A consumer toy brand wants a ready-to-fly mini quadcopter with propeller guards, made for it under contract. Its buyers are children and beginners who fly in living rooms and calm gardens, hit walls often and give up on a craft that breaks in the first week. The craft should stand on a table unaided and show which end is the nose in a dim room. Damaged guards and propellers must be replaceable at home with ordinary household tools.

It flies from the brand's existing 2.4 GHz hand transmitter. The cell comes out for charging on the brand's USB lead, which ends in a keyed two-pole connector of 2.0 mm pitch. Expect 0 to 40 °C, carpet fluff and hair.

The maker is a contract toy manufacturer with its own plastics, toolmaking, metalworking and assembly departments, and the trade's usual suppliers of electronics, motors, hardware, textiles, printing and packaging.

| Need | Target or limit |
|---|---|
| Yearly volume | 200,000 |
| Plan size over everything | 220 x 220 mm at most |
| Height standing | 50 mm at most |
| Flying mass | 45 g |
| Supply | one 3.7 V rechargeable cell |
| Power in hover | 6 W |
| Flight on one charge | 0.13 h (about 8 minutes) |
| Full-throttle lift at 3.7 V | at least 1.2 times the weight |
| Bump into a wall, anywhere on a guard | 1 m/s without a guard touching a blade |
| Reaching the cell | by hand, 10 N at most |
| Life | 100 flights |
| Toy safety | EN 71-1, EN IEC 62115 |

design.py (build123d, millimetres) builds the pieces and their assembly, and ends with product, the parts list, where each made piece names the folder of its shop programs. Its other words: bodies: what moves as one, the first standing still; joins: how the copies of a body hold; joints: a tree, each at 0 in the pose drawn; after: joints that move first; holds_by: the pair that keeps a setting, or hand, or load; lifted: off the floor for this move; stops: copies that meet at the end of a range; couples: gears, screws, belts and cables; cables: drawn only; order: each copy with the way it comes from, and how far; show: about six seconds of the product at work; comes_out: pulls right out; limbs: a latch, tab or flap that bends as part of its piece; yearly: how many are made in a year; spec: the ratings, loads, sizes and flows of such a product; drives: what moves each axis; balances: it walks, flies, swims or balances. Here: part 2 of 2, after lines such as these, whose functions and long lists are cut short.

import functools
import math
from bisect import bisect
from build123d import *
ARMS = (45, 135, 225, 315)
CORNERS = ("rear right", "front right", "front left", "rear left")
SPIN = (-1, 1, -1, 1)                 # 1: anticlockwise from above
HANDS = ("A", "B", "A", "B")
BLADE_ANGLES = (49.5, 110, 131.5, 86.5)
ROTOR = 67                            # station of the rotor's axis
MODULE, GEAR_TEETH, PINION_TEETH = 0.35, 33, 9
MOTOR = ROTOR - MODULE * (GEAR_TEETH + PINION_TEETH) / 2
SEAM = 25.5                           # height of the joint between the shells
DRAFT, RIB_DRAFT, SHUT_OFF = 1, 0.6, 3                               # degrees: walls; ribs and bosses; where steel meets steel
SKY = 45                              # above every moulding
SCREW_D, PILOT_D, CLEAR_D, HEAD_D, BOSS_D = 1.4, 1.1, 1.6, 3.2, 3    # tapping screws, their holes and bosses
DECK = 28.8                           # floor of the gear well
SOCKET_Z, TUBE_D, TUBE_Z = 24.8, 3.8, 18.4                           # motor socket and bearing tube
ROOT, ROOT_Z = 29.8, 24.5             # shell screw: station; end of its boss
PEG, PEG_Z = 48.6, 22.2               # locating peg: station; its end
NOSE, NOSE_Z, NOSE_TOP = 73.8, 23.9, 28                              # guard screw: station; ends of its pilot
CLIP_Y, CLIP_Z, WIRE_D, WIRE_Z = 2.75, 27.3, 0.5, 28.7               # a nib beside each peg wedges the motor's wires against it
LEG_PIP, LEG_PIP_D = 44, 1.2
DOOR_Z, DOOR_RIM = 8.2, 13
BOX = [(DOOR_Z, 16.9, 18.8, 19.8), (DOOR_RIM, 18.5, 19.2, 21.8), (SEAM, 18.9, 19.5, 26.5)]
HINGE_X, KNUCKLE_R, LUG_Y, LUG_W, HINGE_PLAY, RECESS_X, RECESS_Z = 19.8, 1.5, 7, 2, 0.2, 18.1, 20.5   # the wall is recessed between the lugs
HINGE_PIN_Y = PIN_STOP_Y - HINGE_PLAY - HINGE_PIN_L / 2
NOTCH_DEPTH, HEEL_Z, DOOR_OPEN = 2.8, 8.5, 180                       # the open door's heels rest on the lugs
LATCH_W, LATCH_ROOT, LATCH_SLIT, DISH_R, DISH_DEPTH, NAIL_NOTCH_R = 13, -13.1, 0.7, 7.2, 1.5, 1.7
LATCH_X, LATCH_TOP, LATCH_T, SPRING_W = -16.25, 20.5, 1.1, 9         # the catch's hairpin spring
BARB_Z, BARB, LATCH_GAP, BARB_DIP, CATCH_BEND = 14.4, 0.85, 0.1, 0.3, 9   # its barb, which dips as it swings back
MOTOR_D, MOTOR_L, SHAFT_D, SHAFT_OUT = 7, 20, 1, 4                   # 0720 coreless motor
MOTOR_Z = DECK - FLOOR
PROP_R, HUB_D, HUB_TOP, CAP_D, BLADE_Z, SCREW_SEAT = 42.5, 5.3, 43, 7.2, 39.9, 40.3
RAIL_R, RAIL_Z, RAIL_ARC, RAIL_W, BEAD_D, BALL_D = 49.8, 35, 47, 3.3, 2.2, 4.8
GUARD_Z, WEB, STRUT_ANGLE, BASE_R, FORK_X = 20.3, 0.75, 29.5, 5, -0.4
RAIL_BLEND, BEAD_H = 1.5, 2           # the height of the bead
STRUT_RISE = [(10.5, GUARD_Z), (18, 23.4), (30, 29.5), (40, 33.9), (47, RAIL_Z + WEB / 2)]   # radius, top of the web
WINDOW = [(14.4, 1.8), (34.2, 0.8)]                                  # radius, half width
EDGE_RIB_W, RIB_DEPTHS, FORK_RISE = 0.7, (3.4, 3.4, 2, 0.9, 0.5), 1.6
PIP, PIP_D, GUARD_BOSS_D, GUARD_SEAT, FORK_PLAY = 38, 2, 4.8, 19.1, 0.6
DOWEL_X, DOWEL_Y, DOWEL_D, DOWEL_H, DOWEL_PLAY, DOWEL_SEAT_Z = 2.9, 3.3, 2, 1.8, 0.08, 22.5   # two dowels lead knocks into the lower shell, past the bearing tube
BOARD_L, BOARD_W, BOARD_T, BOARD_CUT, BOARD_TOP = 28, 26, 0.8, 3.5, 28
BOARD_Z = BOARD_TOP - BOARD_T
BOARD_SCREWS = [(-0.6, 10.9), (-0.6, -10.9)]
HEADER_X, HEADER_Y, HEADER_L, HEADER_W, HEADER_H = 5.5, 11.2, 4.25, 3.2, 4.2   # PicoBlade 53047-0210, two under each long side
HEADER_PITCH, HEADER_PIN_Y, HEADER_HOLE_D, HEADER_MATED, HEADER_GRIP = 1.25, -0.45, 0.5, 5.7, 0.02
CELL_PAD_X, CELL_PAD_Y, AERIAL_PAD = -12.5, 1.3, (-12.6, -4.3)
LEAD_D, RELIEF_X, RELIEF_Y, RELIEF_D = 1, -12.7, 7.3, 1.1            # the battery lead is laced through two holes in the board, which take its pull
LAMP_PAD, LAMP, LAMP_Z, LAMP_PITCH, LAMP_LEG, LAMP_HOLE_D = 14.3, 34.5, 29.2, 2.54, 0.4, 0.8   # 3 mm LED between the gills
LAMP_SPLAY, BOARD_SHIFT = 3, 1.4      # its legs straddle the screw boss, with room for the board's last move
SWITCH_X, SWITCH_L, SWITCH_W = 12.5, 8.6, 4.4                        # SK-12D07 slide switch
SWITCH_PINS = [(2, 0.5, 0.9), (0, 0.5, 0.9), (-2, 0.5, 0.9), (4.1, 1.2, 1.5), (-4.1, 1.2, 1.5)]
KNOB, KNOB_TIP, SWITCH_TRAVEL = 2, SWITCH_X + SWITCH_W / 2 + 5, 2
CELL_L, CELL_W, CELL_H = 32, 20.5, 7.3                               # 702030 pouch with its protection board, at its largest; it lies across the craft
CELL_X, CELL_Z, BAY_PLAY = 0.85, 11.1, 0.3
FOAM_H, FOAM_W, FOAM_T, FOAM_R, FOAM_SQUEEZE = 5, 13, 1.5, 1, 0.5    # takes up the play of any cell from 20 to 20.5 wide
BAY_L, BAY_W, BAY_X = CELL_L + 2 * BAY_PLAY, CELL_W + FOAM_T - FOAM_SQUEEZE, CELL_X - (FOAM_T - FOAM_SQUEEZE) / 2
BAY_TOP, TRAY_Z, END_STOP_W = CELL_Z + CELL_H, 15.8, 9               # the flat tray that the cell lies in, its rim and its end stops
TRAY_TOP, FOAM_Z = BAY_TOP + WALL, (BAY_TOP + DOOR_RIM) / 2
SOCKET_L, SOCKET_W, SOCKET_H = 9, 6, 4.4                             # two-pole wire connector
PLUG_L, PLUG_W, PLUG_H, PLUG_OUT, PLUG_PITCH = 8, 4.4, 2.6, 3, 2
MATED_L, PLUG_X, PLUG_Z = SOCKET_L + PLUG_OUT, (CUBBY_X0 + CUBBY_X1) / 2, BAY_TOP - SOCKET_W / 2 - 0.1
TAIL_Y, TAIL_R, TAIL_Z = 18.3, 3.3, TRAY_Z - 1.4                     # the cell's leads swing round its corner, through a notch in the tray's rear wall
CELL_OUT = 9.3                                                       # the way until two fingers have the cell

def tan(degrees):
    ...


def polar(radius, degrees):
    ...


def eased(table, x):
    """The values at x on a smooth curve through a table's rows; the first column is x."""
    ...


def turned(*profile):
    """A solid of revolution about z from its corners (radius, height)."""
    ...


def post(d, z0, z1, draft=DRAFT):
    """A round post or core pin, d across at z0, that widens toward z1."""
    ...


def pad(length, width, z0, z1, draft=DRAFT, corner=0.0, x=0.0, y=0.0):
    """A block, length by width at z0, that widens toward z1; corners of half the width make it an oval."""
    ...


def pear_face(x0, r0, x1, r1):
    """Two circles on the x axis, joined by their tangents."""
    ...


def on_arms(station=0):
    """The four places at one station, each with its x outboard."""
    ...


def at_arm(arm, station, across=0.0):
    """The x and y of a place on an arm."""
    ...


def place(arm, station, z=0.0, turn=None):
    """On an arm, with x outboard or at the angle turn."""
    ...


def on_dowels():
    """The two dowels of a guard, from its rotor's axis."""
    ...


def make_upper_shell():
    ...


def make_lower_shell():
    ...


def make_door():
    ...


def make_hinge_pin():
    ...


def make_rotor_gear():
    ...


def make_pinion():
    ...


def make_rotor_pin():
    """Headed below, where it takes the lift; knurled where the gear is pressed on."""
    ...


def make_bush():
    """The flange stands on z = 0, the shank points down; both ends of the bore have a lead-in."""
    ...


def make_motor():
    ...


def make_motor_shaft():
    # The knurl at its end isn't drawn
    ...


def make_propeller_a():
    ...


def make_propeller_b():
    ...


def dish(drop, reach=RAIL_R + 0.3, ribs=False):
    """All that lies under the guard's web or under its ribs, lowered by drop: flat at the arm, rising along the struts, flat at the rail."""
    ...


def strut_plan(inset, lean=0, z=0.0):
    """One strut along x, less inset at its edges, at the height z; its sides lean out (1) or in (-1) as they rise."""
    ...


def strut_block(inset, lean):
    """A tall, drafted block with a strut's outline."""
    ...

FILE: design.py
def make_guard():
    fork_d, screw, boss_z = TUBE_D + FORK_PLAY, NOSE - ROTOR, GUARD_Z - WEB - RIB_DEPTHS[0]
    struts = (Rot(0, 0, STRUT_ANGLE), Rot(0, 0, -STRUT_ANGLE))
    with BuildPart() as between_ribs:
        with Locations(*struts):
            add(strut_block(EDGE_RIB_W, -1))
        add(post(fork_d + 2 * EDGE_RIB_W + 0.1, boss_z - 1, GUARD_Z, RIB_DRAFT), mode=Mode.SUBTRACT)
        add(pad(screw, EDGE_RIB_W, boss_z - 1, GUARD_Z, RIB_DRAFT, x=screw / 2), mode=Mode.SUBTRACT)
        add(dish(WEB, RAIL_R + 1), mode=Mode.INTERSECT)
    with BuildPart() as part:
        # The web: a round base, the struts, and their blends into the rail
        with BuildSketch() as web:
            with Locations(*struts):
                add(strut_plan(0.1))
            with Locations((screw, 0)):
                Circle(BASE_R)
            with BuildLine():
                CenterArc((0, 0), RAIL_R - RAIL_W / 4 + 0.1, 5 - RAIL_ARC, 2 * RAIL_ARC - 10)
            trace(line_width=RAIL_W / 2)
            fillet(web.vertices().filter_by(lambda v: abs(math.hypot(v.X, v.Y) - RAIL_R + RAIL_W / 2 - 0.1) < 0.01
                                            and abs(v.Y) < polar(RAIL_R, STRUT_ANGLE + 5)[1]), RAIL_BLEND)
        extrude(amount=SKY, dir=(0, 0, 1))
        add(dish(WEB), mode=Mode.SUBTRACT)
        with Locations(*struts):
            add(strut_block(0, 1))
        add(dish(0), mode=Mode.INTERSECT)
        add(dish(WEB, ribs=True), mode=Mode.SUBTRACT)
        add(between_ribs.part, mode=Mode.SUBTRACT)
        with BuildSketch(), Locations(*struts):
            add(pear_face(WINDOW[0][0], WINDOW[0][1], WINDOW[1][0], WINDOW[1][1]))
        extrude(amount=SKY, mode=Mode.SUBTRACT)
        pip_z = eased(STRUT_RISE, PIP)[0]
        with Locations(*struts), Locations((PIP, 0)):
            add(post(PIP_D - 0.4, pip_z + 0.45, pip_z - 0.45, 10))
        # The rail: a flat with a bead along it, and a ball at each end
        with BuildSketch(Plane.XZ.rotated((0, 0, -RAIL_ARC))), Locations((RAIL_R, RAIL_Z)):
            Rectangle(RAIL_W, WEB + 0.04)
            Ellipse(BEAD_D / 2, BEAD_H / 2)
        revolve(axis=Axis.Z, revolution_arc=2 * RAIL_ARC)
        with Locations(*[(*polar(RAIL_R, side * RAIL_ARC), RAIL_Z) for side in (1, -1)]):
            Sphere(BALL_D / 2)
        # The fork that stands clear round the bearing tube, the dowels, and the screw's boss
        add(post(fork_d, GUARD_Z, boss_z, RIB_DRAFT), mode=Mode.SUBTRACT)
        add(pad(4, 2 * BASE_R, GUARD_Z, boss_z, x=FORK_X - 2), mode=Mode.SUBTRACT)
        with on_dowels():
            r, top = DOWEL_D / 2, GUARD_Z + DOWEL_H
            add(turned((0, GUARD_Z), (r + 0.02, GUARD_Z), (r, top - 0.3), (r - 0.3, top), (0, top)))
        with Locations((screw, 0)):
            add(post(GUARD_BOSS_D, boss_z, GUARD_Z - WEB / 2))
            add(post(HEAD_D, GUARD_SEAT, boss_z - 1), mode=Mode.SUBTRACT)
            add(post(CLEAR_D, GUARD_SEAT, GUARD_Z, 0), mode=Mode.SUBTRACT)
    return part.part


# ================================================================ Electrics
def board_outline():
    x, y = BOARD_L / 2, BOARD_W / 2
    half = [(x, BOARD_CUT - y), (x, y - BOARD_CUT), (x - BOARD_CUT, y), (BOARD_CUT - x, y)]
    return half + [(-u, -v) for u, v in half]


def header_place(arm):
    """A motor's header, which hangs under the board with its plus pin outboard."""
    east, north = (math.copysign(1, way) for way in polar(1, arm))
    return Pos(east * HEADER_X, north * HEADER_Y, BOARD_Z) * Rot(0, 0, 90 + 90 * east) * Rot(180, 0, 0)


def motor_pad(arm, pole):
    """The x and y of a header's plus (0) or minus (1) pin."""
    return tuple((header_place(arm) * Pos((pole - 0.5) * HEADER_PITCH, HEADER_PIN_Y)).position)[:2]


def make_board():
    with BuildPart() as part:
        with BuildSketch():
            Polygon(*board_outline(), align=None)
            with Locations(*BOARD_SCREWS):
                Circle(CLEAR_D / 2, mode=Mode.SUBTRACT)
            with on_arms(LAMP_PAD), GridLocations(1, LAMP_PITCH, 1, 2):
                Circle(LAMP_HOLE_D / 2, mode=Mode.SUBTRACT)
            for y, _, hole in SWITCH_PINS:
                with Locations((SWITCH_X, y)):
                    Circle(hole / 2, mode=Mode.SUBTRACT)
            with Locations(*[motor_pad(arm, pole) for arm in ARMS for pole in (0, 1)]):
                Circle(HEADER_HOLE_D / 2, mode=Mode.SUBTRACT)
            with Locations((RELIEF_X, RELIEF_Y), (RELIEF_X, -RELIEF_Y)):
                Circle(RELIEF_D / 2, mode=Mode.SUBTRACT)
        extrude(amount=BOARD_T)
    return part.part


def make_lamp():
    """A 3 mm LED along x, its legs bent round the screw boss and down to the board; the flange's back is at the origin, the cathode at -y."""
    with BuildPart() as part:
        with BuildSketch(Plane.YZ):
            Circle(1.9)
        extrude(amount=1)
        with BuildSketch(Plane.YZ):
            Circle(1.5)
        extrude(amount=5.2)
        fillet(part.edges().sort_by(Axis.X)[-1], 1.4)
        knee, boss, half = LAMP_PAD - LAMP, ROOT - LAMP, LAMP_PITCH / 2
        way = [(0.5, half), (-0.7, half), (boss + 2, LAMP_SPLAY), (boss - 2.5, LAMP_SPLAY), (knee + 2, half), (knee, half)]
        for side in (1, -1):
            with BuildSketch():
                with BuildLine():
                    FilletPolyline(*[(x, side * y) for x, y in way], radius=0.8)
                trace(line_width=LAMP_LEG)
            extrude(amount=LAMP_LEG / 2, both=True)
            add(pad(LAMP_LEG, LAMP_LEG, BOARD_Z - 0.7 - LAMP_Z, LAMP_LEG / 2, 0, x=knee, y=side * half))
    return part.part


def header_plug(slack):
    """A motor's plug as it sits in its header, which stands on z = 0; a rib along one side keys it."""
    with BuildPart() as part:
        add(pad(HEADER_L - 1.1 + slack, HEADER_W - 1.2 + slack, 1.2, HEADER_MATED, 0))
        add(pad(1 + slack, 1, 1.2, HEADER_MATED, 0, y=HEADER_W / 2 - 0.8 + slack / 2))
    return part.part


def make_motor_plug():
    with BuildPart() as part:
        add(header_plug(0))
        add(pad(HEADER_L, HEADER_W - 0.4, HEADER_MATED - 0.8, HEADER_MATED, 0))
    return part.part


def make_motor_header():
    with BuildPart() as part:
        add(pad(HEADER_L, HEADER_W, 0, HEADER_H, 0))
        add(header_plug(-HEADER_GRIP), mode=Mode.SUBTRACT)
        with Locations((0, HEADER_PIN_Y)), GridLocations(HEADER_PITCH, 1, 2, 1):
            Box(0.3, 0.3, BOARD_T + 0.7, align=(Align.CENTER, Align.CENTER, Align.MAX))
    return part.part


def slider_block(slack, travel):
    """The slider of the switch, which stands on z = 0 with its knob toward +x."""
    with BuildPart() as part:
        with Locations((0, 0, SWITCH_W / 2)):
            Box(2.4 + slack, 4 + travel, 2.8 + slack)
            Box(KNOB_TIP - SWITCH_X, KNOB + travel + slack, KNOB + slack, align=(Align.MIN, Align.CENTER, Align.CENTER))
    return part.part


def make_switch():
    with BuildPart() as part:
        Box(SWITCH_W, SWITCH_L, SWITCH_W, align=(Align.CENTER, Align.CENTER, Align.MIN))
        add(slider_block(0.1, SWITCH_TRAVEL), mode=Mode.SUBTRACT)
        for y, width, _ in SWITCH_PINS:
            with Locations((0, y)):
                Box(width, 0.4, BOARD_T + 0.7, align=(Align.CENTER, Align.CENTER, Align.MAX))
    return part.part


def make_switch_slider():
    return slider_block(0, 0)


def make_cell():
    with BuildPart() as part:
        Box(CELL_W, CELL_L, CELL_H, align=(Align.CENTER, Align.CENTER, Align.MIN))
        fillet(part.edges(), 1)
    return part.part


def make_foam_pad():
    with BuildPart() as part:
        with BuildSketch():
            RectangleRounded(FOAM_H, FOAM_W, FOAM_R)
        extrude(amount=FOAM_T)
    return part.part


def plug_body(slack):
    """The plug, along x from its tip, with the rib that keys it."""
    with BuildPart() as part:
        Box(PLUG_L, PLUG_W + slack, PLUG_H + slack, align=(Align.MIN, Align.CENTER, Align.CENTER))
        Box(PLUG_L, 1 + slack, PLUG_H / 2 + 0.4 + slack / 2, align=(Align.MIN, Align.CENTER, Align.MIN))
    return part.part


def make_plug():
    with BuildPart() as part:
        add(plug_body(0))
        with Locations((PLUG_L - 0.5, 0)):
            Box(1, SOCKET_W - 0.4, SOCKET_H - 0.4)
    return part.part


def make_socket():
    with BuildPart() as part:
        Box(SOCKET_L, SOCKET_W, SOCKET_H)
        with Locations((SOCKET_L / 2 + PLUG_OUT - PLUG_L, 0)):
            add(plug_body(0.04), mode=Mode.SUBTRACT)
    return part.part


def screw(length):
    """A cross-head tapping screw; the head bears on z = 0 and the shank points down."""
    with BuildPart() as part:
        add(turned((0, -length), (0.15, -length), (SCREW_D / 2, 1.1 - length), (SCREW_D / 2, 0), (1.35, 0), (1.35, 0.65), (0.95, 1.15), (0, 1.15)))
        with PolarLocations(0, 2, angular_range=180):
            add(pad(1.1, 0.3, 0.45, 1.2, 8), mode=Mode.SUBTRACT)
    return part.part


def make_short_screw():
    return screw(4)


def make_long_screw():
    return screw(8)


# ================================================================ Assembly
def pinion_angle(arm, blade):
    """The angle at which a pinion's teeth lie in the gaps of its gear."""
    return arm + 180 / PINION_TEETH - (blade - arm - 180) * GEAR_TEETH / PINION_TEETH


if __name__ == "__main__":
    guard, gear, pinion, pin, bush = make_guard(), make_rotor_gear(), make_pinion(), make_rotor_pin(), make_bush()
    motor, shaft, lamp, header, motor_plug = make_motor(), make_motor_shaft(), make_lamp(), make_motor_header(), make_motor_plug()
    propeller_a, propeller_b, short_screw, long_screw = make_propeller_a(), make_propeller_b(), make_short_screw(), make_long_screw()
    rotors = [place(arm, ROTOR, turn=blade) for arm, blade in zip(ARMS, BLADE_ANGLES)]
    pinions = [place(arm, MOTOR, turn=pinion_angle(arm, blade)) for arm, blade in zip(ARMS, BLADE_ANGLES)]
    upside_down, on_edge = Rot(180, 0, 0), Rot(0, 0, 90) * Rot(90, 0, 0)
    assembly = Compound(children=[
        Location() * make_lower_shell(),  # Lower shell-1
        Location() * make_upper_shell(),  # Upper shell-1
        Location() * make_door(),  # Battery door-1
        Location((HINGE_X, HINGE_PIN_Y, DOOR_RIM), (90, 0, 0)) * make_hinge_pin(),  # Hinge pin-1
        *[place(arm, ROTOR) * guard for arm in ARMS],  # Guard
        *[place(arm, ROTOR, DECK) * bush for arm in ARMS],  # Bush
        *[place(arm, ROTOR, TUBE_Z) * upside_down * bush for arm in ARMS],  # Bush
        *[rotor * pin for rotor in rotors],  # Rotor pin
        *[rotor * gear for rotor in rotors],  # Rotor gear
        *[rotor * propeller_a for rotor in rotors[0::2]],  # Propeller A
        *[rotor * propeller_b for rotor in rotors[1::2]],  # Propeller B
        *[place(arm, MOTOR, MOTOR_Z) * motor for arm in ARMS[0::2]],  # Motor A
        *[place(arm, MOTOR, MOTOR_Z) * motor for arm in ARMS[1::2]],  # Motor B
        *[at * Pos(0, 0, MOTOR_Z) * shaft for at in pinions[0::2]],  # Motor shaft A
        *[at * Pos(0, 0, MOTOR_Z) * shaft for at in pinions[1::2]],  # Motor shaft B
        *[at * pinion for at in pinions],  # Pinion
        Pos(0, 0, BOARD_Z) * make_board(),  # Flight board-1
        *[place(arm, LAMP, LAMP_Z) * lamp for arm in ARMS[1:3]],  # Front LED
        *[place(arm, LAMP, LAMP_Z) * lamp for arm in ARMS[0::3]],  # Rear LED
        *[header_place(arm) * header for arm in ARMS],  # Motor header
        *[header_place(arm) * motor_plug for arm in ARMS],  # Motor plug
        Pos(SWITCH_X, 0, BOARD_TOP) * make_switch(),  # Slide switch-1
        Pos(SWITCH_X, -SWITCH_TRAVEL / 2, BOARD_TOP) * make_switch_slider(),  # Switch slider-1
        Location((BAY_X - BAY_W / 2 - (BAY_TOP - FOAM_Z) * tan(DRAFT), 0, FOAM_Z), (0, 90 + DRAFT, 0)) * make_foam_pad(),  # Foam pad-1
        Pos(CELL_X, 0, CELL_Z) * make_cell(),  # Cell-1
        Pos(PLUG_X, -PLUG_OUT / 2, PLUG_Z) * on_edge * make_socket(),  # Battery socket-1
        Pos(PLUG_X, MATED_L / 2 - PLUG_L, PLUG_Z) * on_edge * make_plug(),  # Battery plug-1
        *[rotor * Pos(0, 0, SCREW_SEAT) * short_screw for rotor in rotors],  # Propeller screw
        *[place(arm, ROOT, ROOT_Z - 1) * upside_down * short_screw for arm in ARMS],  # Shell screw
        *[Pos(x, y, BOARD_Z) * upside_down * short_screw for x, y in BOARD_SCREWS],  # Board screw
        *[place(arm, NOSE, GUARD_SEAT) * upside_down * long_screw for arm in ARMS],  # Guard screw
    ])


def copies(piece, count=4, first=1):
    return [f"{piece}-{k}" for k in range(first, first + count)]


def by_hand(piece):
    """The four copies of a piece that comes in two hands, in the order of the arms."""
    return [f"{piece} {hand}-{k // 2 + 1}" for k, hand in enumerate(HANDS)]


def motor_wire(k, pole):
    """From the motor's lower end up the pod, through the clip beside the peg and past the screw boss to its plug under the board."""
    arm, side, lane = ARMS[k], -SPIN[k], WIRE_D * pole
    out, bottom, beside = polar(1, arm), MOTOR_Z - MOTOR_L, side * (1.2 * lane - 0.3)
    inward, rising = (-out[0], -out[1], 0), (-out[0], -out[1], 1.5)
    way = [(MOTOR - 0.5, beside, bottom, DOWN), (MOTOR - 2.3, beside, bottom - 1.8, inward), (MOTOR - 4.1, beside, bottom, UP), (MOTOR - 4.7, beside, SOCKET_Z - 3.3, UP),
           (MOTOR - 6.5, side * (0.9 + lane), SEAM + 0.5, rising), (PEG, side * (BOSS_D / 2 + 0.38 + lane), WIRE_Z, inward),
           (LEG_PIP, side * (1.4 + lane), SEAM + 1.5, inward), (ROOT, side * (3 + 1.2 * lane), SEAM + 0.5, inward)]
    (x, y), mouth = motor_pad(arm, pole), BOARD_Z - HEADER_MATED
    through = [["frame", [*at_arm(arm, station, across), z], heading] for station, across, z, heading in way]
    through += [["frame", [x + 2 * out[0], y + 2 * out[1], mouth - 1.7], inward], ["frame", [x, y, mouth], UP]]
    return {"d": WIRE_D, "finish": {"A": ("white", "black"), "B": ("red", "blue")}[HANDS[k]][pole] + " plastic", "through": through}


def cell_wires(side, colour):
    """From the cell's end to its plug; from the socket by a loop that lets the cell come out, over the tray and up through a relief hole to its pad on the board."""
    z, lane, left, right, ahead = PLUG_Z + side * PLUG_PITCH / 2 - 0.2, side * 0.6, [0, -1, 0], [0, 1, 0], [-1, 0, 0]
    hole_y, pad_y, over_tray = -side * RELIEF_Y, -side * CELL_PAD_Y, BAY_TOP + 3
    bend_x, bend_y, low = PLUG_X - TAIL_R, TAIL_Y - TAIL_R, TAIL_Z + lane
    run, rise = polar(TAIL_R, math.degrees(math.asin((CELL_L / 2 - bend_y) / TAIL_R)))
    tail = [["cell", [bend_x - run, CELL_L / 2, low], [rise / run, 1, 0]], ["cell", [bend_x, TAIL_Y, low], [1, 0, 0]],
            ["cell", [PLUG_X, bend_y, low], left], ["cell", [PLUG_X, MATED_L / 2, z], left]]
    lead = [["cell", [PLUG_X, -MATED_L / 2, z], left], ["frame", [PLUG_X, lane - 16.5, over_tray - 2], UP], ["frame", [PLUG_X, -11, over_tray + 2 - lane], right],
            ["frame", [7, -3 - lane, over_tray], ahead], ["frame", [RELIEF_X + 4, hole_y, over_tray + 1.5], ahead],
            ["frame", [RELIEF_X, hole_y, BOARD_Z], UP], ["frame", [RELIEF_X, hole_y, BOARD_TOP], UP],
            ["frame", [RELIEF_X, (hole_y + pad_y) / 2, BOARD_TOP + (RELIEF_Y - CELL_PAD_Y) / 2], [0, side, 0]], ["frame", [CELL_PAD_X, pad_y, BOARD_TOP], DOWN]]
    return [{"d": LEAD_D, "finish": colour, "through": way} for way in (tail, lead)]


def aerial():
    """A quarter wave at 2.4 GHz, laid along the front left arm, across from the motor's wires."""
    arm, side = ARMS[2], -SPIN[2]
    out = (*polar(1, arm), 0)
    return {"d": WIRE_D, "finish": "white plastic", "through": [
        ["frame", [*AERIAL_PAD, BOARD_Z], DOWN], ["frame", [AERIAL_PAD[0] + 2.5 * out[0], AERIAL_PAD[1] + 2.5 * out[1], BOARD_Z - 1.8], out],
        ["frame", [*at_arm(arm, ROOT, -side * 3.6), SEAM + 1], out], ["frame", [*at_arm(arm, LEG_PIP, -side * 1.8), SEAM + 1.5], out]]}


RED, WHITE = "#e22a18 plastic", "#ece8ee plastic"
PROPELLERS, MOTORS, SHAFTS = by_hand("Propeller"), by_hand("Motor"), by_hand("Motor shaft")
LAMPS = copies("Front LED", 2) + copies("Rear LED", 2)
# The mesh reverses it: seen from above, the anticlockwise motor A turns the clockwise propeller A
MOTOR_NAMES = {hand: f"coreless DC motor 0720, {sense} at its shaft, {leads} leads, 3.7 V, 14000 rpm/V, 3.3 A stalled, knurled shaft 1 x 4"
               for hand, sense, leads in (("A", "CCW", "white and black"), ("B", "CW", "red and blue"))}
SWITCH_NAME = "slide switch SK-12D07, SPDT, 0.5 A 50 V, with detent"
UP, DOWN = [0, 0, 1], [0, 0, -1]

product = {
    "name": "Mini quadcopter with propeller guards",
    "yearly": 200000,

    "pieces": {
        "Lower shell": {"folder": "lower_shell", "material": "ABS", "finish": RED},
        "Upper shell": {"folder": "upper_shell", "material": "ABS", "finish": RED},
        "Battery door": {"folder": "battery_door", "material": "ABS", "finish": RED},
        "Hinge pin": {"folder": "hinge_pin", "material": "stainless steel 304", "finish": "stainless steel"},
        "Guard": {"folder": "guard", "material": "PP", "finish": "#efedec plastic"},
        "Rotor pin": {"folder": "rotor_pin", "material": "stainless steel 304", "finish": "stainless steel"},
        "Rotor gear": {"folder": "rotor_gear", "material": "acetal (POM)", "finish": "#f2ecec plastic"},
        "Pinion": {"folder": "pinion", "material": "PA6", "finish": "#f2ecec plastic"},
        "Propeller A": {"folder": "propeller_a", "material": "PP", "finish": WHITE},
        "Propeller B": {"folder": "propeller_b", "material": "PP", "finish": WHITE},
        "Flight board": {"folder": "flight_board", "material": "FR4", "finish": "red plastic"},   # its finish is red solder mask
        "Foam pad": {"folder": "foam_pad", "material": "foam", "finish": "black foam"},
        "Bush": {"bought": "flanged bearing bush 1.2 x 2 x 2, sintered bronze, sized and oil-filled", "material": "sintered bronze", "finish": "bronze"},
        **{f"Motor {hand}": {"bought": name, "material": "steel", "finish": "nickel", "grams": 3} for hand, name in MOTOR_NAMES.items()},
        **{f"Motor shaft {hand}": {"bought": name, "material": "steel", "finish": "steel", "grams": 0.13} for hand, name in MOTOR_NAMES.items()},
        "Motor header": {"bought": "board header PicoBlade 53047-0210, 2 poles, 1.25 mm pitch, keyed, 1.5 A", "material": "PA6", "finish": "white plastic", "grams": 0.05},
        "Motor plug": {"bought": "wire plug PicoBlade 51021-0200, 2 poles, 1.25 mm pitch, keyed, 1.5 A", "material": "PA6", "finish": "white plastic", "grams": 0.03},
        # Diffused lenses throw the light sideways, out through the gills: blue marks the nose, red the tail. Right is as seen from behind, legs down
        "Front LED": {"bought": "LED 3 mm, blue, diffused, 3 V 20 mA, legs formed, cathode on the right", "material": "acrylic", "finish": "#5a8cff plastic", "grams": 0.1},
        "Rear LED": {"bought": "LED 3 mm, red, diffused, 2 V 20 mA, legs formed, cathode on the right", "material": "acrylic", "finish": "#ff5a4a plastic", "grams": 0.1},
        "Slide switch": {"bought": SWITCH_NAME, "material": "steel", "finish": "nickel", "grams": 0.3},
        "Switch slider": {"bought": SWITCH_NAME, "material": "PA6", "finish": "#c08a48 plastic", "grams": 0.05},
        # The thermistor is read by the cell's own protection circuit, so its plug has two poles
        "Cell": {"bought": "lithium polymer cell 702030, 3.7 V 250 mAh 25C, with protection circuit (trips at 6 A) and thermistor, 32 x 20.5 x 7.3 at most", "finish": "aluminium", "grams": 7},
        "Battery socket": {"bought": "wire connector socket, 2 poles, 2.0 mm pitch, keyed, solid pins, 4.5 A", "material": "PA6", "finish": "white plastic", "grams": 0.2},
        "Battery plug": {"bought": "wire connector plug, 2 poles, 2.0 mm pitch, keyed, solid pins, 4.5 A", "material": "PA6", "finish": "white plastic", "grams": 0.15},
        # All screws form their own thread in plastic, which locks them
        "Propeller screw": {"bought": "TAPPING 1.4x4", "finish": "blackened steel"},
        "Shell screw": {"bought": "TAPPING 1.4x4", "finish": "blackened steel"},
        "Board screw": {"bought": "TAPPING 1.4x4"},
        "Guard screw": {"bought": "TAPPING 1.4x8", "finish": "blackened steel"},
    },
    "bodies": {
        "frame": ["Lower shell-1"],
        "door": ["Battery door-1"],
        "slider": ["Switch slider-1"],
        # The plug hangs on the cell's wires and the socket on the board's; they come out with the cell and are pulled apart to charge it
        "cell": ["Cell-1", "Battery plug-1", "Battery socket-1"],
        **{f"{corner} rotor": [f"Rotor gear-{k}", f"Rotor pin-{k}", f"Propeller screw-{k}", PROPELLERS[k - 1]] for k, corner in enumerate(CORNERS, 1)},
        **{f"{corner} motor": [SHAFTS[k - 1], f"Pinion-{k}"] for k, corner in enumerate(CORNERS, 1)},
    },
    "joins": [
        ["Hinge pin-1", "Lower shell-1", "press"],
        ["Foam pad-1", "Lower shell-1", "glue"],
        *[[copy, "Upper shell-1", "press"] for copy in copies("Bush", 8) + MOTORS],
        # Rotor pins and motor shafts bite into their gears with a knurl; ribs grip each motor's top, and its lower end lies in a cradle
        *[[a, b, "press"] for a, b in zip(copies("Rotor pin") + SHAFTS, copies("Rotor gear") + copies("Pinion"))],
        *[[copy, "Flight board-1", "solder"] for copy in LAMPS + copies("Motor header") + ["Slide switch-1"]],
        *[[a, b, "press"] for a, b in zip(copies("Motor plug"), copies("Motor header"))],
    ],
    "joints": [
        *[{"name": f"{corner} rotor", "type": "hinge", "on": "frame", "moves": f"{corner} rotor", "at": [*at_arm(arm, ROTOR), DECK], "axis": [0, 0, spin]}
          for corner, arm, spin in zip(CORNERS, ARMS, SPIN)],
        *[{"name": f"{corner} motor", "type": "hinge", "on": "frame", "moves": f"{corner} motor", "at": [*at_arm(arm, MOTOR), MOTOR_Z], "axis": [0, 0, spin]}
          for corner, arm, spin in zip(CORNERS, ARMS, SPIN)],
        # The catch holds the door shut; open, it swings freely
        {"name": "door", "type": "hinge", "on": "frame", "moves": "door", "at": [HINGE_X, 0, DOOR_RIM], "axis": [0, -1, 0], "range": [0, DOOR_OPEN],
         "after": {"catch": CATCH_BEND}, "lifted": True, "holds_by": ["Battery door-1", "Lower shell-1"]},
        # The cell has no guide: the foam wedges it in its tray, the door keeps it there, and two fingers take it out
        {"name": "cell", "type": "slide", "on": "frame", "moves": "cell", "at": [CELL_X, 0, CELL_Z], "axis": DOWN, "range": [0, CELL_OUT], "comes_out": True,
         "after": {"catch": CATCH_BEND, "door": DOOR_OPEN}, "lifted": True, "holds_by": ["Foam pad-1", "Cell-1"]},
        {"name": "power switch", "type": "slide", "on": "frame", "moves": "slider", "at": [SWITCH_X, 0, BOARD_TOP + SWITCH_W / 2], "axis": [0, 1, 0],
         "range": [0, SWITCH_TRAVEL], "holds_by": ["Switch slider-1", "Slide switch-1"]},
    ],
    "limbs": [{"name": "catch", "of": "Battery door-1", "box": [[-BOX[1][1] - 0.2, -LATCH_W / 2 - 0.2, DOOR_Z - 0.5], [LATCH_X + LATCH_T + 0.6, LATCH_W / 2 + 0.2, LATCH_TOP + 1]],
               "at": [LATCH_X + LATCH_T + 0.6, 0, LATCH_TOP - LATCH_T / 2], "axis": [0, -1, 0], "range": [0, CATCH_BEND]}],
    "stops": [
        {"joint": "door", "at": 0, "between": ["Battery door-1", "Lower shell-1"]},
        {"joint": "door", "at": DOOR_OPEN, "between": ["Battery door-1", "Lower shell-1"]},
        {"joint": "cell", "at": 0, "between": ["Cell-1", "Lower shell-1"]},
        *[{"joint": "power switch", "at": end, "between": ["Switch slider-1", "Slide switch-1"]} for end in (0, SWITCH_TRAVEL)],
    ],
    "couples": [{"follows": f"{corner} motor", "drive": f"{corner} rotor", "ratio": -GEAR_TEETH / PINION_TEETH, "between": [f"Pinion-{k}", f"Rotor gear-{k}"]}
                for k, corner in enumerate(CORNERS, 1)],
    # The motor gives 0.68 mN m an ampere: through 3.67 to 1, 1.2 mN m at 0.65 A in hover (7,800 rpm). Behind the 0.15 ohm of cell, plug, lead, Q5 and shunt,
    # a full cell gives 1.8 mN m at 0.95 A (9,800 rpm, 1.6 times the weight), and one at 3.7 V 9,000 rpm (1.3 times)
    "drives": [{"joint": f"{corner} rotor", "by": [MOTORS[k - 1], SHAFTS[k - 1]], "rated": 0.0012, "peak": 0.0018, "speed": 9800 * 6, "brake": False}
               for k, corner in enumerate(CORNERS, 1)],
    "balances": True,
    # Rails:  BAT     the cell, 3.7 V, 2.1 A in hover and 3.8 A at full throttle: its plug, the socket and the red and black lead to J1
    #         VBAT    BAT behind Q5, which the slide switch SW1 turns on; off, it cuts motors, lamps and logic together. 3.2 V at full throttle
    #         +2V8    regulator U4, 40 mA, from VBAT through diode D9 and reservoir C12: controller U1, motion sensor U2 (I2C), receiver U3 (SPI)
    # Motors 1 to 4: low-side MOSFETs Q1 to Q4 with flyback diodes, keyed headers J2 to J5, one wire pair through each arm
    # Current: shunt R16 in the cell's return. U1 staggers the four pulses and so reads each motor; it ramps the throttle to hold the sum under 4 A,
    #          and stops all four when one takes 1.5 A for 0.5 s. Behind that, the cell's own protection trips at 6 A
    # Lamps 1 to 4: on their own legs, from VBAT, 5 to 10 mA each, switched in pairs by U1.  Aerial: pad J6.  No brakes, encoders or fans.
    "cables": [*[motor_wire(k, pole) for k in range(4) for pole in (0, 1)], *cell_wires(1, "red plastic"), *cell_wires(-1, "black plastic"), aerial()],
    # Battery lead and aerial are soldered to the board on the bench; the motors' wires are plugged in and pressed into their clips before the lower shell closes the arms
    "order": [
        {"put": ["Upper shell-1"]},
        {"put": copies("Bush"), "from": UP, "travel": 10},
        {"put": copies("Bush", first=5), "from": DOWN, "travel": 10},
        *[step for k in range(4) for step in (
            {"group": f"motor {k + 1}", "steps": [{"put": [MOTORS[k], SHAFTS[k]]}, {"put": [f"Pinion-{k + 1}"], "from": UP, "travel": 6}]},
            {"put": [f"@motor {k + 1}"], "from": DOWN, "travel": 18})],
        {"put": copies("Rotor pin"), "from": DOWN, "travel": 20},
        # Each gear comes down in plain sight, and the pointed teeth turn the free pinion into mesh
        {"put": copies("Rotor gear"), "from": UP, "travel": 12},
        {"group": "board", "steps": [
            {"put": ["Flight board-1"]},
            {"put": ["Slide switch-1", "Switch slider-1"], "from": UP, "travel": 6},
            {"put": copies("Motor header"), "from": DOWN, "travel": 6},
            {"put": LAMPS, "from": UP, "travel": 8}]},
        # The board rises beside its place, and then the switch's knob slides into its slot
        {"put": ["@board"], "path": [[-BOARD_SHIFT, 0, 0], [0, 0, -25]]},
        {"put": copies("Board screw", 2), "from": DOWN, "travel": 10},
        {"put": copies("Motor plug"), "from": DOWN, "travel": 8},
        # The lower shell is open behind the tray, and goes on over the battery socket, which hangs on the board's lead
        {"put": ["Lower shell-1"], "from": DOWN, "travel": 25},
        {"put": copies("Shell screw"), "from": DOWN, "travel": 15},
        {"put": copies("Guard"), "from": DOWN, "travel": 40},
        {"put": copies("Guard screw"), "from": DOWN, "travel": 12},
        {"put": PROPELLERS, "from": UP, "travel": 12},
        {"put": copies("Propeller screw"), "from": UP, "travel": 10},
        {"put": ["Foam pad-1"], "path": [[2, 0, 0], [0, 0, -10]]},
        {"group": "connector", "steps": [{"put": ["Battery socket-1"]}, {"put": ["Battery plug-1"], "from": [0, 1, 0], "travel": 8}]},
        {"put": ["@connector"], "from": DOWN, "travel": 10},
        {"put": ["Cell-1"], "from": DOWN, "travel": 12},
        {"put": ["Battery door-1"], "from": DOWN, "travel": 14},
        {"put": ["Hinge pin-1"], "from": [0, -1, 0], "travel": 26},
    ],
    "show": [
        {"move": {"power switch": SWITCH_TRAVEL}, "light": True, "seconds": 0.7},
        {"move": {f"{corner} rotor": 360 for corner in CORNERS}, "seconds": 1.3},
        {"move": {f"{corner} rotor": 3240 for corner in CORNERS}, "seconds": 4, "steady": True},
    ],
    "spec": {"size": [200, 200, None], "grams": 45, "volts": 3.7, "watts": 6, "run_hours": 0.13},
}
